We need a floor-mounted six-axis robot arm for customers who load machines, stack pallets and carry spot-welding guns. Parts near 200 kg plus a gripper are too much for the arms they have. It should carry 220 kg, with the load's centre up to 250 mm in front of the tool flange, and reach 3,140 mm from its turning axis to the wrist centre. It has to turn half a turn either way and pick from pallets on the floor. The three big axes need at least 90°/s and the wrist axes 140°/s, with a repeatability of ±0.1 mm.

The feet go on floor plates of 1,000 × 700 mm that are already in place, and the arm may weigh 1,800 kg at most, because of the cranes. Tools bolt to an ISO 9409-1-160-11-M12 face. The drive cabinet is a separate job. It runs on 400 V three-phase, 12 kVA, and its cables end in 48 B and 16 B industrial plugs. Customers also want two 12 mm air hoses at 7 bar and a 16-core cable carried up to the forearm. The halls are dry, with dust and splashes only near the tool, so IP40 for the body and IP54 for the wrist.

We'll build about 200 a year and want the arm, without cabinet, to cost us under €35,000. We're a machine builder: we machine, assemble and paint, and buy in raw parts where that pays. Two limits to keep in mind: we can cut and harden gears but can't grind their teeth, and anything longer than about 1.2 m doesn't fit our mill and has to go on the gantry router.

The designer's answer:

**What the load asks**

The load weighs 220 × 9.81 = 2,158 N. Its centre lies 230 + 250 = 480 mm from the wrist's tilt axis, so axis 5 sees 1,036 N m from it. On a level forearm it lies 2,015 mm ahead of axis 3 and gives 4.35 kN m. With the forearm's own weight I estimate 7.3 kN m. At full stretch axis 2 sees about 16 kN m.

**Design decisions**

1. **Links that add up to the reach.** Axis 2 stands 350 mm forward and 680 mm up. The lower arm is 1,235 mm. The forearm runs 1,535 mm, on a line 280 mm above axis 3, so its cables pass over motor 3. √(1,535² + 280²) = 1,560. The lower arm stops at 85° from upright, where a length of 1,230 mm would reach only 3,136 mm. With 1,235 mm it is 350 + 1,235 × sin 85° + 1,560 = 3,140 mm, for slightly more load on axis 2.

2. **Motor 3 at the elbow, not a parallel link.** A link would keep about 92 kg of motor and reducer off the elbow. But axis 3 travels 165°, which leaves a parallelogram only 7.5° from its dead point at each end, where rod force rises 1/sin 7.5° = 7.7 times. One lower arm on the right carries the elbow, with motors 2 and 3 on the left, each in line with its axis.

3. **Springs carry axis 2.** Its reducer is rated at 7.0 kN m, so 16 kN m needs help. A counterweight giving 11 kN m on a 0.7 m lever would weigh 1,600 kg and break the mass limit. Three nested springs, together about 145 N/mm, pull an eye 183 mm behind axis 2. At full forward lean they pull 61 kN on a 180 mm lever: 11 kN m. With the arm upright the rod points at the axis and gives no moment. Over the whole travel I estimate that up to 7.9 kN m is left for the drive.

4. **Wrist motors in the wrist.** Motors at the elbow would need concentric shafts and bevel gears, whose teeth we can't finish. So motor 5 lies across the fork and motor 6 inside the tilting housing. The price is 18 kg of motors far out: (11 × 1.245 + 7 × 1.535) × 9.81 = 240 N m on axis 3.

5. **Bought servos and cycloidal reducers.** One motor type serves axes 1 to 3, and another axes 4 and 5, which helps the cost. Each has a brake and an absolute encoder. Motor torque below is rated torque × ratio × 0.8.

| Axis | Needs, N m | Motor gives | Reducer rated / peak |
|---|---|---|---|
| 1 | acceleration only | 6,380 | 3,140 / 7,850 |
| 2 | about 7,900 | 7,810 | 7,000 / 17,500 |
| 3 | about 7,300 | 7,950 | 4,900 / 12,250 |
| 4 | 1,036 plus the head's weight | 1,415 | 1,960 / 4,900 |
| 5 | 1,036 plus the head's weight | 1,407 | 1,100 / 2,750 |
| 6 | off-centre load | 774 | 980 / 2,450 |

   The reducers' own bearings carry the joints; on axis 5 a ball bearing in the fork's far cheek helps. That of axis 1 takes 36 kN m of tilt, against an estimated 34 while axis 2 pulls at its peak. So thin a margin must be worked out, as must the other reducers' tilt. The drives must cap motors 1, 2, 3 and 5 at their reducers' peaks: motor 3 could give 119 × 207 × 0.8 = 19,700 N m. Reducer 2 at the elbow would nearly cure axis 3's overload, but it weighs 45 kg more and adds 45 × 9.81 × 1.235 = 545 N m to axis 2, which has none to spare.

6. **Spur gears ahead of the reducers.** Axes 1 and 4 must be hollow for cables, so their motors stand beside the axis. Motor 5 drives through an idler. Unground teeth may do here because the reducer divides their play: on axis 1, 0.2 mm / 140 mm / 35.6 × 3,140 mm = 0.13 mm at full reach, of the 0.2 mm that ±0.1 mm spans.

7. **Ductile iron links.** Aluminium has about 40 % of iron's stiffness and 38 % of its density, so equal stiffness within the same outline saves little mass and costs more. Welded boxes need straightening and much hand labour at 200 a year. The forearm tube is Ø160 with a 14 mm wall. The load bends its root with 2,158 N × 1.43 m, or 14 MPa, where ductile iron yields at 250 or more, so stiffness governs.

8. **Stops that leave the full half-turn.** A fixed block would take its own width out of axis 1's circle. A swinging dog lets the turret pass 180° either way, then stops its pin. The pin is soft S355, meant to bend before a casting breaks, and is then replaced. Axes 2 and 3 meet hard polyurethane buffers 0.5° beyond their ranges. The wrist axes have no hard stops and rely on the controller's limits.

9. **Harness mostly inside.** Sixteen lines enter at the rear plate, lie in a loop about a metre long that takes the twist of axis 1, and rise through an 88.9 mm bore. The cables of motors 1 and 2 branch off there. The others run on through the lower arm, where the earth wire ends, to the elbow. The wrist's cables go on through hollow axis 4. The air hoses and user cable end at the cowl. A board in the base frees one brake at a time.

**How the pieces are made**

- Base, turret, lower arm, balancer barrel, elbow housing, forearm tube, wrist fork, tilting housing: sand-cast ductile iron, with 1° draft and 3 mm stock on most machined faces. The 1,570 mm lower arm goes on the gantry router, with both reducer seats on one side so that one set-up cuts them.
- Cowl and two wrist covers: sand-cast A356, with 5 mm walls on the cowl and 6 mm tops on the covers.
- Gears: 16MnCr5, module 2.5, turned, hobbed and case-hardened. Bores and bearing seats are ground, flanks are not.
- Pins (except the soft stop pin), posts, journal and tool flange: turned 42CrMo4. Sleeves, guide tube, piston and rod: C45.
- Springs: hot-coiled, shot-peened and preset.
- Flat covers, gaskets and rubber blocks: laser-cut. The 38 mm stop dog is plasma-cut and bored.
- Bought: motors, reducers, bearings, seals, rod end, bushes, buffers, clamps, plugs and screws.

**Assembly and service**

1. Fit the cable sleeve and dog to the base. Join reducer 1, its wheel and the turret, lower them on and bolt them from below.
2. Fit the gland, clamps and motor 1, then reducer 2 and motor 2.
3. Crane in the lower arm with its eye pin and rod end.
4. Close the balancer in a press, hang it between the horns and screw its rod into the eye.
5. Mount the elbow with reducer 3, then motor 3, the forearm with reducer 4, and motor 4.
6. Build the wrist on the bench and bolt it to the tube.
7. Draw in the harness before its plugs are fitted, grease, and close the covers.

Each carrier is centred by its pilot. A dowel in a radial slot only sets its angle, and the screws carry the torque. Support the arm before taking off motor 2 or 3, because the brake leaves with the motor. Jack the springs back before motor 2 comes off: they outpull a stretched arm without load, 11 against about 16 − 7 = 9 kN m. Once the springs are jacked back, the balancer's eye slides off its pin with the arm in place.

**Check against the brief**

The safety monitoring, the buyer's answer on the load and the sums still open, all described here, hold up the release. The model that follows has neither that monitoring nor the larger drives that the answer may call for.

- Reach 3,140 mm: met, with the lower arm at the end of its range, 5° short of level.
- 220 kg, centre 250 mm out: missed for continuous work in the worst poses, though lifting stays within every peak torque: reducer 3 runs at 149 % of its 6,000-hour mean rating, reducer 2 at 113 %, and motor 2 slightly over its rated torque. Reducer 5 works at about its full rating, so the head's weight must be worked out, and the reducer enlarged if it falls short. Duty cycles must allow for this. Will the buyer's cells hold the full load far out for most of a cycle? If so, reducer 3 must be rated for 7.3 kN m, in a larger elbow ring and arm end, and reducer 2 and motor 2, which carry the extra weight, for at least 7.9 + 0.55 = 8.45 kN m. Axis 2's peak torque must still be held at 17.5 kN m, because reducer 1's bearing has only about 2 kN m of tilt to spare.
- Half a turn either way, pallets on the floor: met. Axis 1 turns ±180°. With the lower arm 60° forward, the flange can face down at floor level about 2.6 m out.
- Speed: met with light loads, 100 to 110°/s on the big axes and 160 to 220°/s at the wrist. To be tested against the full load in the worst poses of axes 2 and 3: 90°/s takes 7,900 × 1.57 / 0.8 = 15.5 kW from motor 2 and 7,300 × 1.57 / 0.8 = 14.3 kW from motor 3, each about twice its rating and more than the 12 kVA supply gives. But it is a short surge: even axis 3 crosses its whole travel in 165 / 90 = 1.8 s, and motor 2, through its ratio of 203.5, gives 7,900 / (203.5 × 0.8) = 49 N m of a 119 N m peak. Axes 4 and 5 go a little over their ratings in their worst poses too: with the head's weight they see up to about 1,100 N m, and 140°/s takes 1,100 × 2.44 / 0.8 = 3.4 kW from their 3 kW motors. The makers' torque curves, then tests, must show that these motors keep up their torque at full speed; if not, larger ones are needed.
- Repeatability ±0.1 mm: to be tested, once the reducers' own play is added to that of the gears. Past 0.2 mm, axis 1 needs gears or a reducer with less play.
- Mass: met, 1,610 kg of 1,800.
- Floor plate: met, 842 × 578 mm over pads and socket housings, on 1,000 × 700.
- Tool face, plugs, air and user lines: met, with eleven M12 on a 160 mm circle, 48 B and 16 B sockets, and two 12 mm hoses and 16 cores up to the cowl.
- 12 kVA: missed in the surge of 15.5 kW, so the cabinet must store energy for it or the buyer be asked for a larger supply. The average is to be worked out and tested. The motors' ratings add up to 31 kW, so the cycle decides.
- IP40 and IP54: to be tested.
- €35,000: not costed; prices must settle it before release. Shared motors, sand castings, unground gears and flat covers serve it.

Still open: the buffers stop a loaded, stretched arm only from about 25°/s on axis 2 and 30°/s on axis 3 (estimates), so the controller must brake faster runs. Because a control fault could defeat that, the cabinet needs safety-rated monitoring that slows both axes to these speeds before they reach the buffers; its braking distances and encoders have to be worked out. The springs reach about 730 MPa and swing by up to 380 where a cycle uses the whole stroke; their life at that must be worked out, to set when they are replaced. At full fold with the forearm rolled, a wrist cover can touch the lower arm in about the last 0.2°, so with the forearm rolled the controller must be set to stop axis 3 0.5° short of full fold.

design.py (build123d, millimetres) builds the pieces and their assembly, and ends with product, the parts list, where each made piece names the folder of its shop programs. Part 1 of 5:

FILE: design.py
"""Six-axis floor-mounted industrial arm: 220 kg payload, 3,140 mm reach."""

import math
from functools import cache
from typing import NamedTuple

from build123d import *


class Motor(NamedTuple):
    """A flanged AC servo; its face is z = 0 and its shaft points to +z."""
    frame: float
    notch: float
    length: float
    flange: float
    pilot: float
    circle: float
    m: int
    shaft: float
    shaft_length: float
    key: float
    end_m: int
    pilot_height: float = 3
    cap: float = 0      # height of the encoder's round cap, behind the body


class Reducer(NamedTuple):
    """A cycloidal reducer; its output face is z = 0, and all depths run toward the motor. Screw rings are (thread, circle, count)."""
    carrier: float
    length: float
    bore: float
    nose: float
    nose_at: float
    flange: float
    flange_from: float
    flange_to: float
    spigot: float
    spigot_to: float
    case_screws: tuple
    out_screws: tuple
    dowel_r: float
    ratio: float
    case_turn: float = 0
    sunk: bool = True
    face_ring: float = 0      # bore of the O-ring in its output face, where grease can reach that face
    grease_way: tuple = ()      # where a way leads through the carrier, inside that ring


class Plug(NamedTuple):
    """A panel socket: its place, its cut-out, and the pitches and thread of its four screws."""
    x: float
    y: float
    width: float
    height: float
    pitches: tuple
    m: int


class Buffer(NamedTuple):
    """A round polyurethane buffer on a steel plate with a stud."""
    d: float
    height: float
    m: int
    stud: float


class PipeClamp(NamedTuple):
    """A DIN 3015-1 clamp: two like halves, which two M6 screws draw shut."""
    bore: float
    length: float
    pitch: float
    height: float
    width: float = 30


# ---------------------------------------------------------------- axes
SHOULDER_X, SHOULDER_Z = 350, 680
ARM = 1235                  # axis 2 to axis 3: gives the full reach at 85 degrees from upright
OFFSET = 280                # axis 3 to the forearm's line
FOREARM = 1535              # along it to the wrist centre
HAND = 230                  # on to the flange's face
LEAN, RISE = 22, 17.5
FORWARD, BACKWARD, OVERRUN = 85, 60, 0.5      # the lower arm's range from upright, and how far beyond it the buffers are met
ORANGE = "#f4602f paint"

# ---------------------------------------------------------------- shop sizes
STOCK = 3                   # on cast faces that are machined
DRAFT = 1
BLEND, ROUNDING = 15, 7      # of the castings' inside and outside edges
LEAD_IN = 1
EDGE_BREAK, RIM_BREAK = 0.5, 1      # of cut edges that a hand meets; the larger where the rim beside them is as cast
CORNER = 31.5               # of milled pockets
PLAY = 0.03                 # off each spigot that is slid into its seat
WIDE_PLAY = 0.1             # the same, off the large spigots of the reducers and the forearm
PRESS = 0.02                # of the bearing ring that is fitted first, on the bench
SLIDE, FLOAT = 0.02, 0.5    # the other ring slides into place, and has this room along its axis
SHEET, PLATE_THICK = 3.04, 6.35
PITCH = {3: 0.5, 4: 0.7, 5: 0.8, 6: 1, 8: 1.25, 10: 1.5, 12: 1.75, 16: 2, 20: 2.5}
CLEAR = {3: 3.4, 4: 4.5, 5: 5.5, 6: 6.6, 8: 9, 10: 11, 12: 13.5, 16: 17.5, 20: 22}
HEAD = {3: 5.5, 4: 7, 5: 8.5, 6: 10, 8: 13, 10: 16, 12: 18, 16: 24}
COUNTERBORE = {5: 9.5, 6: 11, 8: 14.5, 10: 17.5, 12: 20, 16: 26}
KEY = {3: 2.5, 4: 3, 5: 4, 6: 5, 8: 6, 10: 8, 12: 10, 16: 14}
DOWEL, DOWEL_LENGTH, DOWEL_SLOT = 10, 20, 12
DOWEL_5_OUT = 5             # no further, so that the tilting housing slides in between the fork's cheeks
CORD, GROOVE = 3, (4, 2.4)  # O-rings, and the width and depth of their grooves
GASKET, GASKET_GAP, FOAM, FOAM_GAP = 1, 0.85, 3, 2      # the covers' gaskets, as cut and as squeezed
GREASE_WAY, ZERO_HOLE, ZERO_DEPTH = 6, 6, 7      # a gauge in two reamed holes, one on each link, sets an axis's zero

# ---------------------------------------------------------------- drives
MOTOR_180 = Motor(176, 33, 300, 20, 114.3, 200, 12, 42, 79, 12, 12, cap=17)
MOTOR_130 = Motor(130, 24, 215, 14, 110, 145, 8, 24, 50, 8, 10)
MOTOR_100 = Motor(100, 18, 200, 12, 95, 115, 6, 24, 45, 8, 8, 5)
KEY_RISE, SHAFT_COLLAR = 3, 8
MOTOR_6_CORD, MOTOR_6_RECESS = 2, 1.55      # this flange has no room for a groove: its O-ring lies in the housing
REDUCER_1 = Reducer(360, 102, 138, 412, 9, 462, 38, 87, 400, 106, (12, 434, 24), (16, 300, 18), 165, 35.6, 11.25, face_ring=205, grease_way=(0, 88))
REDUCER_2 = Reducer(300, 148, 62, 340, 10, 395, 60, 84, 353, 118, (12, 374, 24), (16, 206, 18), 135, 203.5, sunk=False)
REDUCER_3 = Reducer(240, 135, 62, 276, 10, 325, 78, 102, 276, 125, (10, 300, 18), (16, 156, 12), 100, 207)
REDUCER_4 = Reducer(200, 100, 92, 314, 8, 314, 8, 30, 250, 80, (8, 292, 20), (12, 150, 12), 75, 53, 9, face_ring=176)
REDUCER_5 = Reducer(150, 56, 40, 222, 3, 222, 3, 22, 180, 52, (8, 202, 16), (10, 122, 12), 42, 41, 11.25, sunk=False, face_ring=137, grease_way=(0, -42))
REDUCER_6 = Reducer(130, 70, 38, 189, 6, 189, 6, 26, 150, 54, (8, 170, 12), (10, 80, 8), 57, 121, 15)
MOTOR_RATING = {MOTOR_180: ("400 V 7.5 kW, to 3500 rpm", 48, 119, 72, (22000, 9000, 3500, 500)),      # N m rated, peak and of the brake; grams of stator, rotor, brake, encoder
                MOTOR_130: ("400 V 3 kW, to 4000 rpm", 14.3, 43, 19.6, (7000, 2600, 1200, 200)), MOTOR_100: ("400 V 2.5 kW, to 5000 rpm", 8, 24, 10, (4400, 1700, 700, 200))}
REDUCER_RATING = {1: (3140, (30000, 58000, 4000)), 2: (7000, (36000, 64000, 1700)), 3: (4900, (22000, 33500, 1600)),      # N m rated; grams of case, carrier, input
                  4: (1960, (13000, 15000, 2000)), 5: (1100, (5500, 6500, 550)), 6: (980, (4500, 5500, 400))}
TILT_1, EFFICIENCY = 36000, 0.8      # N m that the main bearings of reducer 1 take in service
MODULE, BACKLASH = 2.5, 0.1      # the flanks stay as hobbed and hardened, where a gear grinder would finish them
PINION_TEETH, WHEEL_1_TEETH, WHEEL_4_TEETH, IDLER_TEETH, WHEEL_5_TEETH = 24, 112, 56, 68, 72
GEAR_1_CENTRES = MODULE * (PINION_TEETH + WHEEL_1_TEETH) / 2
GEAR_4_CENTRES = MODULE * (PINION_TEETH + WHEEL_4_TEETH) / 2
IDLER_X = -MODULE * (IDLER_TEETH + WHEEL_5_TEETH) / 2
MOTOR_5_X = IDLER_X - MODULE * (IDLER_TEETH + PINION_TEETH) / 2
MOTOR_1_TURN, MOTOR_4_TURN = 101.25, 20
INPUT_FLANGE = 10
INPUT_1, INPUT_4, INPUT_5 = (170, 106, (8, 150, 8)), (116, 102, (6, 100, 8)), (70, 58, (6, 50, 6))      # flange, its depth, screws
BEARING_1, BEARING_4, JOURNAL_BEARING, IDLER_BEARING, PINION_BEARING = (120, 150, 16), (70, 90, 10), (80, 110, 16), (25, 52, 15), (60, 95, 18)
SEAL_1, SEAL_4 = (100, 120, 12), (50, 65, 8)
SLEEVE_1_PILOT, SLEEVE_4_PILOT, SLEEVE_PILOT_LENGTH = 100, 56, 12
BONDED_SEAL = (8.7, 14, 1)
IDLER_CIRCLIP, IDLER_CIRCLIP_GROOVE = (45.6, 55, 2), 2.15      # DIN 472, for a bore of 52

# ---------------------------------------------------------------- base
FOOT_X, FOOT_Y, FOOT_PAD, PLATE_TOP, PLATE_Y = 355, 283, 10, 32, 258
FOOT_FROM_X, FOOT_FROM_Y = 145, 105
BASE_TOP, BASE_ROOF, REDUCER_1_Z = 200, 160, 194
DOME, DOME_FOOT = [(283, PLATE_TOP - 1), (270, 128, 190), (210, 196, 8)], [(296, PLATE_TOP), (283, PLATE_TOP + 2, 10), (278, PLATE_TOP + 18)]
SIDE_X, SIDE_Y, SIDE_FROM, SIDE_TO = 128, 262, 12, 181
BOX_REAR, BOX_CORNER, BOX_TOP, BOX_WALL = -451, -309, 218, 15
BOX_PAD_X, BOX_PAD_Y, BOX_PAD_TOP = -400, 165, 236      # the two round pads on the rear box
FLOOR_BOLTS = [(x, side * y) for x, y in ((245, 245), (310, 195), (-245, 252), (-205, 232)) for side in (1, -1)]      # M20
DOG_X, DOG_Z, DOG_THICK, DOG_HUB, DOG_WIDTH, DOG_LENGTH, DOG_SWING = -390, 226, 38.1, 64, 36, 130, 30      # its tip lies inside the pin's path, so the pin always meets its flank
DOG_PIN, DOG_SOCKET, DOG_WASHER = 36, 50, (36.2, 45, 1.5)
DOG_BUFFER, DOG_BUFFER_ALONG = Buffer(50, 10, 10, 20), 68      # on the base's two stop blocks
DOG_BLOCK = [(38, 0), (98, 0), (122, 52), (90, 52), (38, 36)]      # along the swung dog, and back from the buffer's plate: deep enough for the stop pin's force
STOP_R, STOP_ROOT, STOP_STEP, STOP_TIP, STOP_PIN, STOP_PIN_END = 300, 335, 275, 217, 50, 38      # the pin's radius from axis 1, three heights and two diameters
STOP_SOCKET, STOP_SCREW_UP, STOP_BOSS, STOP_COLUMN = 95, 78, 66, 90
FLOOR_PLATE, FLOOR_PLATE_Z, SPOT_FACE = 496, 14, 40
ZERO_1_Y, ZERO_1_Z = 254, (178, 318)      # on the base and on the turret
SLEEVE_1_TOP = 394
BASE_CLAMP_X, BASE_CLAMP_Z, BASE_CLAMP_SIZE, BUNDLE, BASE_EARTH = -182, 154, PipeClamp(88.9, 147, 120, 116), 47, (-45, -92)
TWIST_R, TWIST_Z = 85, 75      # the loop in which the harness lies in the base
# Each line of the harness: its diameter, and the radius and angle of its place in the bundle. In the rubber blocks they stand wider apart
LINES = {"power 1": (14, 25, 90), "power 2": (14, 26, 0), "power 3": (14, 0, 0), "power 4": (10, 13.5, 0), "power 5": (10, 13.5, 240), "power 6": (10, 13.5, 300),
         "encoder 1": (7, 24, 60), "encoder 2": (7, 24, 300), "encoder 3": (7, 19.5, 30), "encoder 4": (7, 19.5, 330), "encoder 5": (7, 19.5, 210), "encoder 6": (7, 19.5, 270),
         "user": (10, 13.5, 60), "air 1": (12, 13.5, 120), "air 2": (12, 13.5, 180), "earth": (5, 19.5, 150)}
SPREAD, INSERT_THICK, INSERT_OVER = 1.2, 20, 3

# ---------------------------------------------------------------- turret
TURRET_Z = REDUCER_1_Z + REDUCER_1.flange_to
RING_R, RING_TOP, CONE_TOP, COLLAR_R, COLLAR_TOP, GEAR_1_ROOF = 250, 338, 390, 71, 416, 356
GLAND_THICK, GLAND_GAP, GLAND_WINDOW, GLAND_RING, GLAND_STEEL = 16, 14.2, 84, 128, 4.76      # a rubber block, screwed up between two rings, shuts the way into the base and grips the harness
BEARING_1_Z = 358
PEDESTAL, MOTOR_1_Z, PINION_BEARING_Z, PINION_SEAT_Z = 150, 490, 364, (354, 390)      # the pedestal's wall is thick enough to feed the motor's pad as it freezes
MOTOR_1_PAD = (MOTOR_180.frame + 6, MOTOR_180.frame + 6, 22)
SHOULDER_R, SHOULDER_NEAR, SHOULDER_REAR, TURRET_WALL = 233, -62, 100, 20
SHOULDER_FAR = [(150, 270), (154, 410, 300), (134, 540, 300), (105, 680, 400), (58, 810, 400), (0, 930)]
BOSS_R, BOSS_Y = 182, 155
REDUCER_2_Y, MOTOR_2_Y = -108, 68
HORN_Y, HORN_THICK, HORN_R = -410, 45, 56
WEB_TOP, WEB_BLEND = 452, 40      # the web between the horns runs up into each in a radius
HAUNCH_R, HAUNCH_TOP, HAUNCH_FROM, HAUNCH_TO = 267, 310, -198, 84      # under the near horn's foot
LUG_TURN, LUG_FROM, LUG_THICK, LUG_BUFFER_Y, LUG_BUFFER = 73, 239, 60, -30, Buffer(63, 40, 12, 18)      # the lower arm's stop lug, which reaches over the shoulder's ring
HORN_BOSSES, HORN_BOSS_Y, HORN_BOSS_Z = (-206, -56), -418, 436
FAR_LIFTING, LIFTING_BOSS_Y, LIFTING_THREAD = [(-235, 560), (190, 400)], 174, (16, 26)      # four swivel eye bolts of 1.5 t, on slings to a spreader, lift the folded robot
TURRET_CLAMP_Y, TURRET_CLAMP_Z = 55, 640
ZERO_2_TURN = -21

# ---------------------------------------------------------------- balancer
TRUNNION_X, BALANCER_Y, LEVER = -360, -195, 183
BARREL, BARREL_WALL, BARREL_REAR, NOSE, NOSE_WALL, NOSE_FLATS, NOSE_CORNER = 328, 16, -306, 368, 33, 332, 66
BARREL_BOSS_Y, BARREL_PAD_X, CAP_THICK = 168, 195, 12.7
TRUNNION, TRUNNION_BUSH, TRUNNION_BUSH_LENGTH, TRUNNION_BODY = 50, 55, 20, 60
GROOVE_WIDTH, GROOVE_DEPTH = 11, 2      # in the pins, for their set screws
ROD, ROD_PITCH, NUT_THREAD, PISTON_SEAT, PISTON_AT = 50.8, 3, 36, 45, 808
EYE_HEAD, EYE_WIDTH, EYE_SHANK, EYE_THREAD, EYE_THREAD_DEPTH = 92, 23, 142, 39, 65
GUIDE, GUIDE_LENGTH, GUIDE_FLANGE, GUIDE_FLANGE_THICK, GUIDE_SUNK, WIPER = 68, 60, 96, 10, 28, (ROD, 63.5, 6.35)
GUIDE_REACH, GUIDE_BORE, GUIDE_BUSH = 335, 53.975, (ROD, 55.56, 50.8)      # a tube inside the springs carries the rod in two bushes, 285 apart: the rear one bears 0.5 MPa, and the piston stays 4.5 clear of the barrel
EYE_BORE, EYE_BALL, EYE_PIN, EYE_PIN_HEAD, EYE_PIN_PRESS = 40, 28, 50, (56, 5), 0.04      # the pin stays in the arm: the eye slides off its free end, with the arm in place
EYE_FILLET, EYE_FILLET_RISE, EYE_SPACER_THICK = 6, 3, 5      # the pull swings round the pin and bends it to and fro: its shoulder has a wide fillet, which a spacer keeps the ball off
CIRCLIP, CIRCLIP_GROOVE, CIRCLIP_EDGE = (37.5, 46.5, 1.75), 1.85, 4      # DIN 471, for a shaft of 40
# The springs are wound right, left and right. They pull 34 kN with the arm upright and 61 kN at full forward lean, where they take 11 of the 16 kN m off axis 2.
# They are hot-coiled from ground 51CrV4 bar, tempered, shot-peened and preset. Their corrected shear stress swings by 165, 200 and 225 MPa from upright to 60 degrees,
# and by 280, 340 and 380 over the whole stroke, up to 730. Solid, they bear 685 MPa of the 800 that EN 13906-1 allows such springs.
OUTER_SPRING, MIDDLE_SPRING, INNER_SPRING = (284, 32, 10, 905), (208, 25, 12.5, 820), (144, 18, 17, 715)      # outside, wire, coils, free length
SPRING_STEP, SPRING_PILOTS = 8, (216, 154)      # on nose and piston: each step centres one spring, and the next stands on it

# ---------------------------------------------------------------- lower arm: x forward, z along it
ROOT_R, ROOT_POCKET_R, ROOT_FACE, ROOT_FLOOR = 187, 175, -68, -148
TIP_R, TIP_POCKET_R, TIP_FACE, TIP_FLOOR = 148, 136, -144, -188
REDUCER_3_Y, PILOT_DEPTH = -150, 6
ARM_WALL, ARM_PARTING = 20, -200
ARM_FRONT = [(221, 100), (234, 237), (225, 420), (196, 639), (165, 939)]
ARM_REAR = [(-141, 1020), (-124, 763), (-99, 434), (-93, 320), (-122, 195)]
ARM_INNER = [(ROOT_FACE, 150), (-92, 280), (-126, 466), (-146, 669), (-147, 850), (TIP_FACE, 1000)]
ARM_CROWN = [(-210, -219, -260, 250), (0, -290, -198, 190), (110, -324, -142, 174), (200, -344, -52, 162), (320, -350, -2, 156), (420, -348, -4, 150),      # z, y, and the crown's two creases
             (670, -338, -35, 121), (930, -322, -66, 86), (1030, -310, -96, 87), (1130, -294, -136, 116), (1230, -272, -160, 152), (1400, -226, -210, 215)]
CHAMFER_SLOPE = 0.6
ARM_WINDOWS, WINDOW_SIZE, GROMMET_Y = [(60, 480), (20, 890)], (80, 140), (-126, -146)
ARM_PADS = [(43, 413, -354), (11, 945, -328)]
LUG_R, LUG_Y, SLOT_WIDTH = 55, -255, 60
PIN_BOSS, PIN_BOSS_Y, EYE_BAY_Y = 78, -178, -245      # the boss reaches toward the eye, and the bay beside the eye lets it off its pin
POST, POST_HEIGHT, POST_SOCKET, POST_BOSS, BUFFER = 44, 40, 60, 76, 80      # the steel stop posts of axis 3, in bored sockets, with polyurethane sleeves
ELBOW_POST_R, ELBOW_POST_TURNS, ARM_EARTH = 212, (20.2, -22.6), (-20, -149, 750)
ZERO_3_TURN = 170

# ---------------------------------------------------------------- elbow housing: x along the forearm, from above axis 3
ELBOW_R, NECK_NEAR, NECK_FAR, MOTOR_3_Y = 162, -72, 65, 14
HOUSING_WALL, COWL_WALL, COWL_X, DECK_Z = 16, 5, 190, -55
COWL_CORNER = 25      # between deck and arch, where the housing's walls carry the forearm
TAIL = [(-150, -20, 20, -82, -58), (-142, -62, 62, -100, -32), (-122, -102, 104, -120, 4), (-88, -136, 142, -138, 46), (-40, -156, 168, -151, 90),      # x, near, far, low, high
        (30, -165, 183, -161, 130), (110, -168, 189, -166, 154), (190, -168, 190, -168, 166), (290, -168, 190, -168, 168), (395, -168, 190, -168, 168)]
FAR_FULLNESS = 2.6
HEAD_R, REDUCER_4_X, MOTOR_4_X, GEAR_4_FROM, BEARING_4_X = 162, 487, 312, 348, 336
COWL_SCREWS = [(150, -153), (150, 182), (-40, -135), (-40, 154)]
STOP_BLOCK_TURNS, CABLE_WAY, CABLE_WAY_BORE = (33, 150), ((-70, 100, -130), (0.55, 0, 0.83)), 60
TRAY_CLAMP, WRIST_BUNDLE = (60, 5, -85), 25
NECK_CLAMP_TURN, NECK_CLAMP_Y, NECK_CLAMP_SIZE, NECK_LINES = 245, 12, PipeClamp(30, 59, 40, 42), {"power 3": (-5, 0), "encoder 3": (8.5, 0)}      # grips the cables of motor 3
STOP_RIB_Y = 45      # the rear stop block runs on across the neck as a rib

# ---------------------------------------------------------------- forearm tube and wrist: the wrist's x runs from axis 5
TUBE, TUBE_WALL, TUBE_HUB, TUBE_JOINT, TUBE_FLANGE, TUBE_FLANGE_THICK, TUBE_SPIGOT = 160, 14, 266, 1112, 216, 22, 130
TUBE_SCREWS = (10, 188, 12)
TUBE_PADS = [(676, 1), (893, 1), (893, -1)]
TUBE_MOUTH, HUB_PAD = 104, (492, 548, 148)      # the pad's ends, and how far out it stands
FORK_R, FORK_REAR_R, FORK_REAR_X, FORK_Y, FORK_NEAR, FORK_FAR, CROTCH_X = 113, 110, -275, 140, -99, 112, -206
FORK_RIM, COVER_DEPTH, COVER_WALL = 16, 37, 6
NOSE_PAD_X, GREASE_5_OUTLET, LOOP_CLAMP, LOOP_BUNDLE = 121, (-175, 78), (-160, 58), 17
JOURNAL_LANES = (7, -8)      # of the power and the encoder cable
REDUCER_5_Y, MOTOR_5_Y, JOURNAL_BEARING_Y, GEAR_WIDTH = -80, -108, 120, 20
TILT_R, TILT_FAR, TILT_REAR, TILT_HALF = 95, 106, -108, 80
ARCH_X, ARCH_R, ARCH_DEPTH, TILT_PAD = 12, 48, 7, (138, -98, 0)
REDUCER_6_X, MOTOR_6_X = 194, 104
FLANGE, FLANGE_RECESS, FLANGE_CIRCLE, FLANGE_PIN = 200, 100, 160, 12      # ISO 9409-1-160-11-M12: rim h8, recess H7, and an H7 pin hole in the twelfth place

# ---------------------------------------------------------------- connector plate and board: x across, y up, seen from behind
PLATE_SIZE, PLATE_Z = (556, 180), 125
POWER_PLUG, SIGNAL_PLUG = Plug(-198, 0, 82, 120, (70, 148), 6), Plug(-110, 0, 36, 86, (32, 103), 4)      # bulkhead housings Han 48 B and Han 16 B
USER_PLUG, AIR_UNIONS, EARTH = (-45, 35), [(-45, -10), (-45, -45)], (0, -45)
BOARD_AT, BOARD_SIZE, STANDOFF, BUTTON_PITCH, BUTTON_Y, BUTTON_HOLE = (130, 25), (160, 70), 14, 22, 14, 13
BOARD_HOLES, BRAKE_PLUG, RELEASE_PLUG = [(x, y) for y in (30, -30) for x in (-75, 0, 75)], (0, -20), (-58, -20)
BULKHEAD_HOLE, PLUG_HEIGHT, EARTH_LUG = 20.5, 10, (6.5, 11, 1)
BATTERY_AT, BATTERY_HOLES, BOARD_THICK = (130, -42), 90, 1.6


# ================================================================ frames
def facing(at, out, along=None):
    """A face at a point, which looks along out."""
    return Plane(origin=at, z_dir=out, x_dir=along or ((0, 1, 0) if abs(Vector(out).X) > 0.9 else (1, 0, 0)))


def level(z):
    return Plane.XY.offset(z)


def side(y):
    """Sketches in x and z."""
    return Plane.XZ.offset(-y)


def across(x):
    """Sketches in y and z."""
    return Plane.YZ.offset(x)


def back(plane, depth=0):
    """The face that looks the other way, so deep behind the plane."""
    return Plane(origin=plane.origin - plane.z_dir * depth, x_dir=plane.x_dir, z_dir=-plane.z_dir)


def polar(r, angle, centre=(0, 0)):
    return centre[0] + r * math.cos(math.radians(angle)), centre[1] + r * math.sin(math.radians(angle))


def radial(angle):
    """A way in the plane of x and z."""
    return math.cos(math.radians(angle)), 0, math.sin(math.radians(angle))


def ring(circle, count, turn=0):
    return [polar(circle / 2, turn + 360 * k / count) for k in range(count)]


def corners(width, height, centre=(0, 0)):
    return [(centre[0] + a * width / 2, centre[1] + b * height / 2) for a, b in ((1, 1), (-1, 1), (-1, -1), (1, -1))]


PX, NX, PY, NY, PZ, NZ = (1, 0, 0), (-1, 0, 0), (0, 1, 0), (0, -1, 0), (0, 0, 1), (0, 0, -1)
SHOULDER = (SHOULDER_X, SHOULDER_Z)
WORLD = Location()
ARM_AT = Pos(SHOULDER_X, 0, SHOULDER_Z) * Rot(0, -LEAN, 0)
FORE_AT = Pos((ARM_AT * Pos(0, 0, ARM)).position) * Rot(0, -RISE, 0) * Pos(0, 0, OFFSET)
WRIST_AT = FORE_AT * Pos(FOREARM, 0, 0)
TRUNNION_POINT = Vector(TRUNNION_X, BALANCER_Y, SHOULDER_Z)
EYE_POINT = (ARM_AT * Pos(-LEVER, BALANCER_Y, 0)).position
ROD_OUT = (EYE_POINT - TRUNNION_POINT).length
BALANCER_AT = Plane(origin=TRUNNION_POINT, x_dir=EYE_POINT - TRUNNION_POINT, z_dir=(EYE_POINT - TRUNNION_POINT).cross(Vector(PY))).location
SPRING_LENGTH = round(NOSE - NOSE_WALL + PISTON_AT - ROD_OUT, 2)
MIDDLE_SPRING_LENGTH, INNER_SPRING_LENGTH = (round(SPRING_LENGTH - 2 * k * SPRING_STEP, 2) for k in (1, 2))

# Output faces of the reducers and flange faces of the motors, each in the frame of the casting that holds it.
OUT_1 = facing((0, 0, REDUCER_1_Z), NZ)
OUT_2 = facing((SHOULDER_X, REDUCER_2_Y, SHOULDER_Z), NY)
OUT_3 = facing((0, REDUCER_3_Y, -OFFSET), NY)
OUT_4 = facing((REDUCER_4_X, 0, 0), PX)
OUT_5 = facing((0, REDUCER_5_Y, 0), PY)
OUT_6 = facing((REDUCER_6_X, 0, 0), PX)
ROOT_OUT, TIP_OUT = facing((0, REDUCER_2_Y, 0), NY), facing((0, REDUCER_3_Y, ARM), NY)      # 2 and 3 on the lower arm
MOTOR_1_XY = polar(GEAR_1_CENTRES, MOTOR_1_TURN)
MOTOR_4_YZ = polar(GEAR_4_CENTRES, MOTOR_4_TURN)
FACE_1 = facing((*MOTOR_1_XY, MOTOR_1_Z), NZ, NY)
FACE_2 = facing((SHOULDER_X, MOTOR_2_Y, SHOULDER_Z), NY, NZ)
FACE_3 = facing((0, MOTOR_3_Y, -OFFSET), NY)
FACE_4 = facing((MOTOR_4_X, *MOTOR_4_YZ), PX, (0, *polar(-1, MOTOR_4_TURN)))
FACE_5 = facing((MOTOR_5_X, MOTOR_5_Y, 0), NY)
FACE_6 = facing((MOTOR_6_X, 0, 0), PX, NZ)
PLATE_FACE = facing((BOX_REAR, 0, PLATE_Z), NX, NY)


# ================================================================ sketches
def outline(plane, points):
    """A face through points (x, y); a third number rounds that corner."""
    runs = []
    for before, here, after in zip([points[-1], *points], points, [*points[1:], points[0]]):
        p = Vector(here[:2])
        if len(here) < 3:
            runs.append((p,))
            continue
        a, b = (Vector(before[:2]) - p).normalized(), (Vector(after[:2]) - p).normalized()
        half = math.acos(a.dot(b)) / 2
        leg = here[2] / math.tan(half)
        runs.append((p + a * leg, p + (a + b).normalized() * (here[2] / math.sin(half) - here[2]), p + b * leg))
    edges = []
    for run, following in zip(runs, [*runs[1:], runs[0]]):
        if len(run) == 3:
            edges.append(Edge.make_three_point_arc(*run))
        if (run[-1] - following[0]).length > 1e-6:
            edges.append(Edge.make_line(run[-1], following[0]))
    face = Face(Wire(edges))
    return plane * (face if face.normal_at().Z > 0 else -face)


def disc(plane, d, centre=(0, 0)):
    return plane * Face(Wire.make_circle(d / 2, Plane(origin=centre)))


def oblong(plane, width, height, r=0, centre=(0, 0)):
    return outline(plane, [(*p, r) if r else p for p in corners(width, height, centre)])


def oval(plane, a, a_r, b, b_r):
    """Two circles, about a and b, and the tangents between them."""
    heading = math.degrees(math.atan2(b[1] - a[1], b[0] - a[0]))
    open_by = math.degrees(math.acos((a_r - b_r) / math.dist(a, b)))
    first = [polar(a_r, heading + t, a) for t in (open_by, 180, -open_by)]
    second = [polar(b_r, heading + t, b) for t in (-open_by, 0, open_by)]
    return plane * Face(Wire([Edge.make_three_point_arc(*first), Edge.make_line(first[2], second[0]), Edge.make_three_point_arc(*second), Edge.make_line(second[2], first[0])]))


def faired(rows, at):
    """The row at a place between the given rows, on curves that never overshoot them."""
    k = min(max(sum(row[0] <= at for row in rows) - 1, 0), len(rows) - 2)
    rate = lambda i, c: (rows[i + 1][c] - rows[i][c]) / (rows[i + 1][0] - rows[i][0])
    def slope(i, c):
        p, q = rate(max(i - 1, 0), c), rate(min(i, len(rows) - 2), c)
        return 2 * p * q / (p + q) if p * q > 0 else 0
    h = rows[k + 1][0] - rows[k][0]
    t = (at - rows[k][0]) / h
    return (at, *((1 + 2 * t) * (1 - t) ** 2 * rows[k][c] + t * (1 - t) ** 2 * h * slope(k, c) + t * t * (3 - 2 * t) * rows[k + 1][c] + t * t * (t - 1) * h * slope(k + 1, c) for c in range(1, len(rows[0]))))


def steps(first, last, count):
    return [first + (last - first) * k / (count - 1) for k in range(count)]


def teeth(plane, count):
    """Involute teeth of 20 degrees, one of them on the plane's x."""
    pitch_r = MODULE * count / 2
    base_r, tip_r, root_r = pitch_r * math.cos(math.radians(20)), pitch_r + MODULE, pitch_r - 1.25 * MODULE
    unrolled = lambda r: math.tan(math.acos(base_r / r)) - math.acos(base_r / r)
    half = lambda r: math.degrees((math.pi * MODULE / 2 - BACKLASH) / 2 / pitch_r + unrolled(pitch_r) - unrolled(r))
    foot_r = max(base_r, root_r)
    flank = [foot_r, (2 * foot_r + tip_r) / 3, tip_r]
    edges = []
    for k in range(count):
        here, following = 360 * k / count, 360 * (k + 1) / count
        gap = [polar(root_r, here + half(foot_r)), polar(root_r, following - half(foot_r))]
        edges += [Edge.make_three_point_arc(*(polar(r, here - half(r)) for r in flank)), Edge.make_line(polar(tip_r, here - half(tip_r)), polar(tip_r, here + half(tip_r))),
                  Edge.make_three_point_arc(*(polar(r, here + half(r)) for r in flank[::-1])), Edge.make_line(*gap)]
        if root_r < foot_r:
            edges += [Edge.make_line(polar(foot_r, here + half(foot_r)), gap[0]), Edge.make_line(gap[1], polar(foot_r, following - half(foot_r)))]
    return plane * Face(Wire(edges))


# ================================================================ machined features; each face looks out of the metal
class Seat(NamedTuple):
    """A round, flat-bottomed cut: depth below the face, and over above it."""
    on: Plane
    d: float
    depth: float
    over: float = 0
    lead_in: float = 0
    fit: bool = False      # finished to size, though it has no lead-in

    def solids(self):
        r, c = self.d / 2, self.lead_in
        mouth = [(r, -c), (r + c, 0), (0, 0)] if c else [(r, self.over), (0, self.over)]
        return [self.on * Solid.revolve(outline(Plane.XZ, [(0, -self.depth), (r, -self.depth), *mouth]), 360, Axis.Z)]


class Flat(NamedTuple):
    """A milled face: all that stands up to over above it is taken off. With r it lies between walls."""
    on: Plane
    width: float
    height: float
    r: float = 0
    over: float = STOCK + 1

    def solids(self):
        return [Solid.extrude(oblong(self.on, self.width, self.height, self.r), self.on.z_dir * self.over)]


class Slot(NamedTuple):
    """A round-ended slot along the face's x, finished to its width."""
    on: Plane
    width: float
    length: float
    depth: float

    def solids(self):
        r, end = self.width / 2, (self.length - self.width) / 2
        return [Solid.extrude(oval(self.on, (-end, 0), r, (end, 0), r), self.on.z_dir * -self.depth)]


class Rim(NamedTuple):
    """The chamfer round a face: a circle of that width, or with a height an oblong with corners of radius r."""
    on: Plane
    width: float
    height: float = 0
    r: float = 0
    edge: float = RIM_BREAK

    def face(self, depth=0, out=0):
        plane = self.on.offset(-depth)
        return oblong(plane, self.width + 2 * out, self.height + 2 * out, self.r + out) if self.height else disc(plane, self.width + 2 * out)

    def solids(self):
        depth = self.edge + 1
        return [Solid.extrude(self.face(depth, 2), self.on.z_dir * depth).cut(Solid.extrude_taper(self.face(depth, 1), self.on.z_dir * depth, 45))]


class Holes(NamedTuple):
    """Holes that are drilled, tapped or reamed; head is a counterbore (diameter, depth), over the metal that may stand above the face, edge a chamfer at their mouths."""
    on: Plane
    at: list
    d: float
    depth: float
    kind: str = "drill"
    head: tuple = (0, 0)
    over: float = 0
    edge: float = 0

    def mouths(self, depth=0):
        return [self.on.location * Pos(x, y, -depth) for x, y in self.at]

    def solids(self):
        r, (wide, sunk) = self.d / 2, self.head
        step, top = ([(r, -sunk), (wide / 2, -sunk)], wide / 2) if wide else ([], r)
        mouth = [(top, -self.edge), (top + self.edge, 0)] if self.edge else [(top, self.over)]
        one = Solid.revolve(outline(Plane.XZ, [(0, -self.depth), (r, -self.depth), *step, *mouth, (0, self.over)]), 360, Axis.Z)
        return [place * one for place in self.mouths()]


def machine(features):
    add([solid for feature in features for solid in feature.solids()], mode=Mode.SUBTRACT)


def tapped(on, at, m, depth=None, over=0, edge=0):
    return Holes(on, at, m, depth or 2 * m, "tap", over=over, edge=edge)


def clearance(on, at, m, depth, sunk=0, over=0, edge=0):
    return Holes(on, at, CLEAR[m], depth, head=(COUNTERBORE[m], sunk) if sunk else (0, 0), over=over, edge=edge)


def dowel_hole(on, r, sunk=DOWEL_LENGTH / 2):
    return Holes(on, [(r, 0)], DOWEL, sunk + 1, "ream")


def dowel_slot(on, r, sunk=DOWEL_LENGTH / 2):      # the pilot centres the carrier; this slot points at the axis, so that the carrier's dowel only clocks it
    return Slot(on.shift_origin(on.from_local_coords((r, 0))), DOWEL + PLAY, DOWEL_SLOT, sunk + 1)


def zero_hole(at, out):
    return Holes(facing(at, out), [(0, 0)], ZERO_HOLE, ZERO_DEPTH, "ream", over=1)


def post_seats(on, places):
    """A bored socket for each stop post, and in its floor the thread of the screw that keeps the post in."""
    sockets = {f"post socket {k}": Seat(on.shift_origin(on.from_local_coords(at)), POST, POST_SOCKET, lead_in=LEAD_IN) for k, at in enumerate(places, 1)}
    return {**sockets, "post threads": tapped(on.offset(-POST_SOCKET), places, 8, 14)}


def buffer_thread(on, buffer):
    return tapped(on, [(0, 0)], buffer.m, buffer.stud + 2, over=1)


def case_ring(reducer):
    return ring(*reducer.case_screws[1:], reducer.case_turn)


def out_ring(reducer):
    _, circle, count = reducer.out_screws
    return ring(circle, count, 180 / count)


def motor_ring(motor):
    return ring(motor.circle, 4, 45)


def case_seat(out, reducer):
    """The bore for a reducer's spigot, and the threads for its case screws."""
    face = out.offset(-reducer.flange_to)
    return {"spigot seat": Seat(face, reducer.spigot, reducer.spigot_to - reducer.flange_to + 2, lead_in=LEAD_IN), "case threads": tapped(face, case_ring(reducer), reducer.case_screws[0])}


def motor_seat(face, motor, depth, threads, name="motor"):
    """The pilot bore and the four threads behind a motor's flange."""
    return {f"{name} pilot": Seat(back(face), motor.pilot, depth, lead_in=LEAD_IN), f"{name} threads": tapped(back(face), motor_ring(motor), motor.m, threads)}


class Turned(NamedTuple):
    """A turned body along z from start: outside and inside are steps (diameter, z at which it ends); 0 inside is solid."""
    start: float
    outside: list
    inside: list = []
    edge: float = 0.5

    def path(self, inner=False):
        """(r, z) along the outside or the inside, with each outer corner chamfered; screw holes are left as drilled."""
        rows, way, z, points = self.inside if inner else self.outside, -1 if inner else 1, self.start, []
        for k, (d, end) in enumerate(rows or [(0, self.outside[-1][1])]):
            proud = [d > 18 * inner and (not 0 <= n < len(rows) or way * (d - rows[n][0]) >= 2 * self.edge) for n in (k - 1, k + 1)]
            points += [(d / 2 - way * self.edge, z), (d / 2, z + self.edge)] if proud[0] else [(d / 2, z)]
            points += [(d / 2, end - self.edge), (d / 2 - way * self.edge, end)] if proud[1] else [(d / 2, end)]
            z = end
        return [p for k, p in enumerate(points) if k == 0 or math.dist(p, points[k - 1]) > 1e-6]

    def section(self):
        return outline(Plane.XZ, self.path() + self.path(inner=True)[::-1])


class Groove(NamedTuple):
    """A groove round an axis, from start along it; with a negative depth it lies in a bore."""
    d: float
    start: float
    width: float
    about: Axis = Axis.Z
    depth: float = 10

    def solids(self):
        return [facing((0, 0, 0), self.about.direction) * Solid.revolve(oblong(Plane.XZ, abs(self.depth), self.width, centre=((self.d + self.depth) / 2, self.start + self.width / 2)), 360, Axis.Z)]


def turned(body, features=()):
    with BuildPart() as piece:
        revolve(body.section(), Axis.Z)
        if features:
            machine(features)
    return piece.part


def gear(blank, count, first, last, features=(), keyway=None):
    """A turned blank with teeth from first to last; keyway: (motor, from, to)."""
    with BuildPart() as piece:
        revolve(blank.section(), Axis.Z)
        gaps = disc(level(first), MODULE * (count + 6)).cut(teeth(level(first), count))
        extrude(gaps, last - first, dir=PZ, mode=Mode.SUBTRACT)
        if keyway:
            extrude(keyway_section(level(keyway[1]), keyway[0]), keyway[2] - keyway[1], mode=Mode.SUBTRACT)
        if features:
            machine(features)
    return piece.part


def keyway_depth(motor):
    return motor.shaft / 2 + KEY_RISE + 0.3


def keyway_section(plane, motor):
    return oblong(plane, keyway_depth(motor), motor.key, centre=(keyway_depth(motor) / 2, 0))


def flat_piece(face, thickness, holes=(), windows=()):
    """A blank with round holes (x, y, diameter) and windows."""
    with BuildPart() as piece:
        extrude(face, thickness, dir=PZ)
        if holes or windows:
            extrude([*(disc(Plane.XY, d, (x, y)) for x, y, d in holes), *windows], thickness, dir=PZ, mode=Mode.SUBTRACT)
    return piece.part


def finished(skin, rooms, features):
    """A casting: its skin, less the cored rooms, less what is machined."""
    with BuildPart() as piece:
        add(skin)
        add(rooms, mode=Mode.SUBTRACT)
        machine(features.values())
    return piece.part


# ================================================================ base
DOG_MIDDLE = DOG_Z + DOG_WASHER[2] + DOG_THICK / 2


def beside_dog(way, along, behind=0):
    """A place along the dog as it lies swung to one side, and so far behind that buffer's plate."""
    x, y = polar(DOG_WIDTH / 2 + DOG_BUFFER.height + behind, DOG_SWING + 90, polar(along, DOG_SWING, (DOG_X, 0)))
    return x, way * y


@cache
def base_skin():
    half = [(FOOT_X, FOOT_Y - 30), (FOOT_X - 30, FOOT_Y), (212, FOOT_Y), (188, PLATE_Y), (-180, PLATE_Y), (-203, FOOT_Y), (30 - FOOT_X, FOOT_Y), (-FOOT_X, FOOT_Y - 30)]
    side_box = outline(side(0), [(-SIDE_X - 2, SIDE_FROM), (SIDE_X + 2, SIDE_FROM), (SIDE_X + 3, PLATE_TOP - 1), (SIDE_X, SIDE_TO, 5), (-SIDE_X, SIDE_TO, 5), (-SIDE_X - 3, PLATE_TOP - 1)])
    with BuildPart() as box:
        extrude(outline(level(PLATE_TOP - 1), [(BOX_REAR, -FOOT_Y), (BOX_CORNER, -FOOT_Y, 12), (-150, -120), (-150, 120), (BOX_CORNER, FOOT_Y, 12), (BOX_REAR, FOOT_Y)]), BOX_TOP - PLATE_TOP + 1, taper=DRAFT)
        extrude(outline(side(0), [(-335, BOX_TOP + 1), (-235, SIDE_TO + 2), (-100, SIDE_TO + 2), (-100, BOX_TOP + 1)]), 300, both=True, mode=Mode.SUBTRACT)
        extrude(oblong(level(PLATE_TOP), 10, 2 * FOOT_Y - 8, centre=(BOX_REAR + 5, 0)), BOX_TOP - PLATE_TOP - 1)
    with BuildPart() as dome:
        revolve(outline(Plane.XZ, [(0, PLATE_TOP - 1), *DOME, (204, BASE_TOP + STOCK), (0, BASE_TOP + STOCK)]), Axis.Z)
        extrude(side_box.split(level(PLATE_TOP - 1)), SIDE_Y + 40)
        fillet(dome.edges(Select.NEW).filter_by(lambda e: e.bounding_box().max.Z > PLATE_TOP), BLEND)
        add(box.part)
        fillet(dome.edges(Select.NEW).filter_by(lambda e: e.bounding_box().size.Z > 5), BLEND)
        revolve(outline(Plane.XZ, [(270, PLATE_TOP), *DOME_FOOT]), Axis.Z)
        extrude([outline(across(0), [(way * (PLATE_Y - 0.5), 0), (way * 320, 0), (way * 320, BOX_TOP), (way * (PLATE_Y - 4), BOX_TOP), (way * (PLATE_Y - 0.5), PLATE_TOP - 1)]) for way in (1, -1)], 200, both=True, mode=Mode.SUBTRACT)
    with BuildPart() as skin:
        extrude(outline(level(PLATE_TOP), half + [(x, -y) for x, y in half[::-1]]), -PLATE_TOP - STOCK, taper=DRAFT)
        extrude([oblong(level(-STOCK), 2 * FOOT_FROM_X, 700), oblong(level(-STOCK), 800, 2 * FOOT_FROM_Y)], FOOT_PAD + STOCK, taper=5, mode=Mode.SUBTRACT)
        add(dome.part)
        extrude(side_box, SIDE_Y)
        for y in (1, -1):      # pads for a dress pack
            extrude(oblong(level(BOX_TOP - 4), 66, 26, 10, (-397, y * 262)), 24, taper=8)
            extrude(disc(level(BOX_TOP - 4), 48, (BOX_PAD_X, y * BOX_PAD_Y)), BOX_PAD_TOP - BOX_TOP + 4, taper=15)
            extrude(oblong(facing((-418, y * (FOOT_Y - 6), 126), (0, y, 0)), 36, 96, 8), 12, taper=10)
        extrude(disc(level(BOX_TOP - 10), DOG_HUB, (DOG_X, 0)), DOG_Z + STOCK - BOX_TOP + 10, taper=3)
        extrude(oblong(level(BOX_TOP - 10), 64, 60, 8, (DOG_X + 33, 0)), DOG_Z - 1 - BOX_TOP + 10, taper=3)      # bed under the dog
        blocks = [outline(level(DOG_MIDDLE - DOG_BUFFER.d / 2), [(*beside_dog(way, *corner), 4) for corner in DOG_BLOCK[::way]]) for way in (1, -1)]
        extrude(blocks, DOG_BUFFER.d, taper=DRAFT)      # stop blocks
        extrude(blocks, -22, taper=-8)
        extrude(oblong(level(130), 32, 50, 8, (0, ZERO_1_Y - 24)), BASE_TOP - 135, taper=1.2)      # lug for the zero of axis 1
    return skin.part


@cache
def base_rooms():
    wall, recess_r = BOX_WALL, FLOOR_PLATE / 2 + 2 - STOCK
    with BuildPart() as rooms:
        extrude(outline(level(PLATE_TOP + wall + 3), [(BOX_REAR - 10, 2 * wall - FOOT_Y), (BOX_CORNER - 6, 2 * wall - FOOT_Y, 20), (-180, -115), (-180, 115), (BOX_CORNER - 6, FOOT_Y - 2 * wall, 20), (BOX_REAR - 10, FOOT_Y - 2 * wall)]), 200)
        extrude(outline(side(0), [(BOX_REAR - 20, BOX_TOP - wall - 3), (-340, BOX_TOP - wall - 3, 30), (-230, BASE_ROOF - 4), (-100, BASE_ROOF - 4), (-100, 300), (BOX_REAR - 20, 300)]), 300, both=True, mode=Mode.SUBTRACT)
        for way in (1, -1):      # the round pads are cored out from below, to the roof's thickness
            extrude(disc(level(BOX_TOP - wall - 4), 32, (BOX_PAD_X, way * BOX_PAD_Y)), BOX_PAD_TOP - BOX_TOP + 4, taper=15)
        extrude(disc(level(DOG_Z - DOG_SOCKET - 28), DOG_HUB, (DOG_X, 0)), DOG_SOCKET + 28, mode=Mode.SUBTRACT)
        extrude(oblong(level(BOX_TOP - 38), 124, 290, 30, (DOG_X + 42, 0)), 38, mode=Mode.SUBTRACT)      # the roof is thick under the stop blocks
        revolve(outline(Plane.XZ, [(0, -10), (recess_r, -10), (recess_r, FLOOR_PLATE_Z - STOCK), (232, FLOOR_PLATE_Z - STOCK), (236, PLATE_TOP + 4), (258, 52, 12), (248, 116, 60), (212, BASE_ROOF, 20), (SLEEVE_1_PILOT / 2 - STOCK, BASE_ROOF), (SLEEVE_1_PILOT / 2 - STOCK, BASE_TOP + 10), (0, BASE_TOP + 10)]), Axis.Z)
        extrude(oblong(side(PLATE_Y - 20), 300, 400), 40, dir=PY, mode=Mode.SUBTRACT)
        extrude(clamp_pad(BASE_CLAMP, BASE_CLAMP_SIZE), -10, mode=Mode.SUBTRACT)
        extrude(oblong(side(0), 190, 112, 20, (0, 97)), SIDE_Y + 10)
    return rooms.part


def clamp_screws(bundle):
    return ring(bundle + 19, 2)


def clamp_pad(on, clamp):
    return oblong(on, clamp.length + 4, clamp.width + 4, 4)


BASE_CLAMP = facing((BASE_CLAMP_X, 0, BASE_CLAMP_Z), NZ, PY)
DOG_BUFFER_SEATS = [facing((*beside_dog(way, DOG_BUFFER_ALONG), DOG_MIDDLE), (*polar(1, way * (DOG_SWING - 90)), 0), PZ) for way in (1, -1)]
FLOOR_SCREWS = ring(FLOOR_PLATE - 14, 8, 22.5)
EARTH_FACE = facing((*BASE_EARTH, BASE_ROOF + 2), NZ, NX)
SIDE_FACE = facing((0, -SIDE_Y, (SIDE_FROM + SIDE_TO) / 2), NY)
SIDE_SCREWS = corners(224, 140)
PLATE_SCREWS = [*corners(532, 130), *corners(180, 166)]
SLEEVE_1_SCREWS, SLEEVE_4_SCREWS = ring(118, 4, 45), ring(74, 4, 45)

BASE = {
    "feet": Flat(facing((0, 0, 0), NZ), 2 * FOOT_X + 10, 2 * FOOT_Y + 10),
    "floor holes": clearance(facing((0, 0, 0), NZ), FLOOR_BOLTS, 20, PLATE_TOP + 4),
    "floor dowels": Holes(facing((0, 0, 0), NZ), [(315, 250), (315, -250)], 12, PLATE_TOP, "ream"),
    "carrier holes": clearance(facing((0, 0, BASE_ROOF), NZ), out_ring(REDUCER_1), 16, REDUCER_1_Z - BASE_ROOF, 2, over=1),
    "top": Seat(level(BASE_TOP), 420, 0, STOCK + 1),
    "carrier seat": Seat(level(BASE_TOP), REDUCER_1.carrier, BASE_TOP - REDUCER_1_Z, lead_in=LEAD_IN),
    "dowel slot": dowel_slot(level(REDUCER_1_Z), REDUCER_1.dowel_r),
    "sleeve seat": Seat(level(REDUCER_1_Z), SLEEVE_1_PILOT, SLEEVE_PILOT_LENGTH + 1, lead_in=LEAD_IN),
    "sleeve threads": tapped(level(REDUCER_1_Z), SLEEVE_1_SCREWS, 6, 16),
    "dog face": Seat(facing((DOG_X, 0, DOG_Z), PZ), DOG_HUB + 2, 0, STOCK + 1),
    "dog socket": Seat(facing((DOG_X, 0, DOG_Z), PZ), DOG_PIN, DOG_SOCKET, lead_in=LEAD_IN),
    "dog thread": tapped(level(DOG_Z - DOG_SOCKET), [(DOG_X, 0)], 10, 17),
    **{f"buffer thread {k}": buffer_thread(seat, DOG_BUFFER) for k, seat in enumerate(DOG_BUFFER_SEATS, 1)},
    "floor recess": Seat(facing((0, 0, 0), NZ), FLOOR_PLATE + 4, FLOOR_PLATE_Z),
    "floor threads": tapped(facing((0, 0, FLOOR_PLATE_Z), NZ), FLOOR_SCREWS, 5),
    "axis 1 drain": tapped(facing((0, 0, BASE_ROOF), NZ), [REDUCER_1.grease_way], 10, REDUCER_1_Z - BASE_ROOF),
    "zero hole": zero_hole((0, ZERO_1_Y, ZERO_1_Z[0]), PY),
    "earth face": Holes(EARTH_FACE.offset(2), [(0, 0)], SPOT_FACE, 2, "flat"),
    "clamp threads": tapped(BASE_CLAMP, ring(BASE_CLAMP_SIZE.pitch, 2), 6, 16),
    "earth thread": tapped(EARTH_FACE, [(0, 0)], 6),
    "cover threads": tapped(SIDE_FACE, SIDE_SCREWS, 5, 13),
    "plate threads": tapped(PLATE_FACE, PLATE_SCREWS, 6, 14),
    "near pad threads": tapped(facing((-418, -FOOT_Y - 6, 126), NY), [(0, 28), (0, -28)], 10, 16, edge=EDGE_BREAK),
    "far pad threads": tapped(facing((-418, FOOT_Y + 6, 126), PY), [(0, 28), (0, -28)], 10, 16, edge=EDGE_BREAK),
}


def make_base():
    return finished(base_skin(), base_rooms(), BASE)


# ================================================================ turret
def shoulder_profile(y, inset=0):
    """The shoulder plate seen along axis 2: a ring, and a flank that sweeps down to the turret's rim."""
    r, floor = SHOULDER_R - inset, 292 + 2.4 * inset
    arc = [polar(r, angle, SHOULDER) for angle in (-42, 70, 178)]
    flank = [(232 - inset / 2, floor), (340 - inset * 0.6, 358 + inset * 1.25), arc[0]]
    rear = (SHOULDER_REAR + inset, floor)
    return side(y) * Face(Wire([Edge.make_three_point_arc(*arc), Edge.make_line(arc[2], rear), Edge.make_line(rear, flank[0]), Edge.make_three_point_arc(*flank)]))


def shoulder_block(lean, way):
    """A stop block on the shoulder's ring, a wedge toward the far side: the lug's buffer meets its face at that lean."""
    face, tip, root = LUG_THICK / 2 + LUG_BUFFER.height, LUG_FROM + LUG_BUFFER.d + 2, 150      # it stands out far enough to bear the whole buffer
    def section(y, end):
        corners = [(root, face), (end, face, 3), (end, face + 26, 8), (root, face + 26 + (end - root) / 2)]
        return outline(facing((SHOULDER_X, y, SHOULDER_Z), NY, radial(LUG_TURN - lean)), [(u, way * v, *r) for u, v, *r in corners])
    with BuildPart() as block:
        loft([section(SHOULDER_NEAR, tip), section(LUG_BUFFER_Y + LUG_BUFFER.d / 2, tip), section(40, 200)], ruled=True)
    return block.part


def ring_pad():
    with BuildPart() as pad:
        extrude(oblong(facing((*polar(202, -32), RING_TOP - 2), PZ, (*polar(1, -32), 0)), 30, 44, 5), 11, taper=3)
    return pad.part


@cache
def turret_skin():
    tip = (TRUNNION_X, SHOULDER_Z + 8)
    crest = [(tip[0] - HORN_R - 6, tip[1] - 8, 40), (tip[0] - HORN_R + 6, tip[1] + HORN_R, 50), (tip[0] + 36, tip[1] + HORN_R + 8, 60)]
    inner = HORN_Y + HORN_THICK
    far = 2 * BALANCER_Y - inner
    with BuildPart() as plate:
        extrude(shoulder_profile(-130), 300, dir=PY)
        extrude(outline(across(0), [(-105, 270), *SHOULDER_FAR, (SHOULDER_NEAR, 930), (SHOULDER_NEAR, 392, 170)]), 700, mode=Mode.INTERSECT)
        split(bisect_by=level(SHOULDER_Z + SHOULDER_R - 4), keep=Keep.BOTTOM)      # it stands on this flat in the mill
    with BuildPart() as horn:
        extrude(outline(side(-420), [(-335, 572, 300), *crest, (-170, 632, 600), (-30, 478, 500), (62, 388, 200), (112, 290), (-205, 290), (-222, 390, 60), (-276, 474, 300)]), 300, dir=PY)
        extrude(outline(across(-450), [(HORN_Y, 770), (HORN_Y, 478, 60), (-386, 390, 30), (-280, 310, 30), (-140, 300), (-140, RING_TOP - 2), (-268, 346, 40), (-352, 412, 50), (inner, 484, 60), (inner, 770)]), 600, mode=Mode.INTERSECT)
        outside = horn.faces().filter_by(lambda f: abs(f.normal_at().X) < 0.01 and f.normal_at().Y < -0.05)
        fillet(outside.edges().filter_by(Axis.X, reverse=True), ROUNDING)
    bevel = (REDUCER_1.flange / 2 + 2, TURRET_Z - STOCK)
    with BuildPart() as haunch:      # the ring's bevel runs on under the near horn
        revolve(outline(Plane.XZ, [bevel, (HAUNCH_R, HAUNCH_TOP), (bevel[0], HAUNCH_TOP)]), Axis.Z)
        extrude(outline(level(HAUNCH_TOP), [(HAUNCH_FROM, -100), (HAUNCH_FROM, -300), (HAUNCH_TO, -300), (HAUNCH_TO, -100)]), 50, both=True, mode=Mode.INTERSECT)
    with BuildPart() as skin:
        revolve(outline(Plane.XZ, [(0, TURRET_Z - STOCK), bevel, (RING_R, 294, 6), (RING_R - 1, RING_TOP, 6), (188, RING_TOP + 2, 6), (166, CONE_TOP, 8), (92, CONE_TOP + 2, 5), (COLLAR_R, COLLAR_TOP), (0, COLLAR_TOP)]), Axis.Z)
        add([plate.part, horn.part, haunch.part])
        extrude(disc(side(-5), 2 * BOSS_R, SHOULDER), BOSS_Y + 5, dir=PY)
        fillet(skin.edges().filter_by(lambda e: abs(e.center().Y - BOSS_Y) < 0.01 and e.geom_type == GeomType.CIRCLE), 10)
        extrude(outline(side(far), [(-335, 572, 300), *crest, (-150, 540, 200), (-146, 300), (-RING_R - 2, 300), (-276, 474, 300)]), HORN_THICK, dir=PY)      # far horn
        ear = WEB_TOP + WEB_BLEND + 4
        web_top = [(far + 4, ear), (far + 1, WEB_TOP, WEB_BLEND), (-360, WEB_TOP, WEB_BLEND), (-368, ear)]
        extrude(outline(across(-216), [(-380, WEB_TOP), (-372, 398), (-275, 320), (far + 4, 304), *web_top]), TURRET_WALL)      # web between the horns
        revolve(outline(Plane.XZ.rotated((0, 0, 124)), [(230, RING_TOP - 6), (246, RING_TOP - 6), (244, 436, 5), (232, 436, 5)]), Axis.Z, 54)      # cable guard
        extrude(disc(level(300), PEDESTAL, MOTOR_1_XY), MOTOR_1_Z - 300 - 10)
        extrude(oblong(level(MOTOR_1_Z - 28), *MOTOR_1_PAD, MOTOR_1_XY), 28 + STOCK)
        extrude(disc(level(STOP_ROOT - STOCK), STOP_BOSS, (STOP_R, 0)), 30)
        extrude(oblong(facing((*polar(COLLAR_R + 21, -42), CONE_TOP - 2), PZ, (*polar(1, -42), 0)), 30, 46, 5), 22, taper=3)      # pad on the collar
        add(ring_pad())
        add([shoulder_block(FORWARD + OVERRUN, -1), shoulder_block(-BACKWARD - OVERRUN, 1)])
        for x in HORN_BOSSES:      # bosses for lifting
            extrude(oblong(facing((x, HORN_BOSS_Y + 38, HORN_BOSS_Z), NY), 48, 68, 18), 38, taper=8)
            fillet(skin.edges(Select.NEW), ROUNDING)
        extrude(disc(side(LIFTING_BOSS_Y - 34), 60, FAR_LIFTING[1]), 34, dir=PY, taper=8)
    return skin.part


@cache
def turret_rooms():
    with BuildPart() as hollow:      # behind the reducer's ring, and open to the near side below it
        extrude(shoulder_profile(-130, TURRET_WALL), 300, dir=PY)
        extrude(outline(across(0), [(-140, 270), *((y - TURRET_WALL, z, *r) for y, z, *r in SHOULDER_FAR), (-140, 930)]), 700, mode=Mode.INTERSECT)
        extrude(disc(side(-140), 2 * SHOULDER_R + 4, SHOULDER), 140 + 26, dir=PY, mode=Mode.SUBTRACT)
        extrude(disc(side(0), 2 * BOSS_R - 2, SHOULDER), BOSS_Y, dir=PY, mode=Mode.SUBTRACT)
        extrude(oblong(side(-140), 18, 200, centre=(268, 400)), 300, dir=PY, mode=Mode.SUBTRACT)      # rib
        extrude(disc(level(TURRET_Z), STOP_COLUMN, (STOP_R, 0)), 200, mode=Mode.SUBTRACT)      # column round the stop pin
        revolve(outline(Plane.XZ, [(0, RING_TOP), (190, RING_TOP), (167, CONE_TOP + 1), (0, CONE_TOP + 1)]), Axis.Z, mode=Mode.SUBTRACT)
        add(ring_pad(), mode=Mode.SUBTRACT)
    seat_r, spigot_r, pinion_r, cored_r = REDUCER_2.flange / 2 + 1.5 - STOCK, REDUCER_2.spigot / 2 - STOCK, PINION_BEARING[1] / 2, SEAL_1[1] / 2 - STOCK
    with BuildPart() as rooms:
        revolve(outline(Plane.XZ, [(0, TURRET_Z - 10), (REDUCER_1.spigot / 2 - STOCK, TURRET_Z - 10), (REDUCER_1.spigot / 2 - STOCK, 304), (176, 306, 8), (152, GEAR_1_ROOF, 8), (cored_r, GEAR_1_ROOF),
                                   (cored_r, COLLAR_TOP - 8), (cored_r + 4, COLLAR_TOP), (0, COLLAR_TOP + 10)]), Axis.Z)
        revolve(outline(facing((SHOULDER_X, 0, SHOULDER_Z), PZ), [(0, SHOULDER_NEAR - 10), (seat_r, SHOULDER_NEAR - 10), (seat_r, -24 - STOCK), (spigot_r, -24 - STOCK), (spigot_r, 14), (158, 16, 6), (156, 44, 6), (54, 44),
                                                                   (54, MOTOR_2_Y + STOCK), (126, MOTOR_2_Y + STOCK), (128, MOTOR_2_Y - 2), (158, MOTOR_2_Y - 2, 10), (162, BOSS_Y + 10), (0, BOSS_Y + 10)]), Axis((SHOULDER_X, 0, SHOULDER_Z), PY))
        revolve(outline(facing((*MOTOR_1_XY, 0), NY), [(0, 302), (38, 302), (38, PINION_SEAT_Z[0]), (pinion_r - STOCK, PINION_SEAT_Z[0]), (pinion_r - STOCK, PINION_SEAT_Z[1] - 10), (pinion_r + 3, PINION_SEAT_Z[1]), (pinion_r + 3, MOTOR_1_Z + 12), (0, MOTOR_1_Z + 12)]),
                Axis((*MOTOR_1_XY, 0), PZ))
        add(hollow.part)
        extrude(disc(level(STOP_ROOT - 30), STOP_PIN - 2 * STOCK, (STOP_R, 0)), STOP_SOCKET + 62)
    return rooms.part


HORN_FACES = [facing((TRUNNION_X, BALANCER_Y + way * (BALANCER_Y - HORN_Y), SHOULDER_Z), (0, way, 0)) for way in (-1, 1)]
REAR_FOOT, REAR_TOP = Vector(SHOULDER_REAR, TURRET_CLAMP_Y, 292), Vector(SHOULDER_X, TURRET_CLAMP_Y, SHOULDER_Z) + Vector(radial(178)) * SHOULDER_R
REAR_UP = (REAR_TOP - REAR_FOOT).normalized()      # along the shoulder plate's rear face
TURRET_CLAMP = facing(REAR_FOOT + REAR_UP * (TURRET_CLAMP_Z - REAR_FOOT.Z), REAR_UP.cross(Vector(PY)), PY)
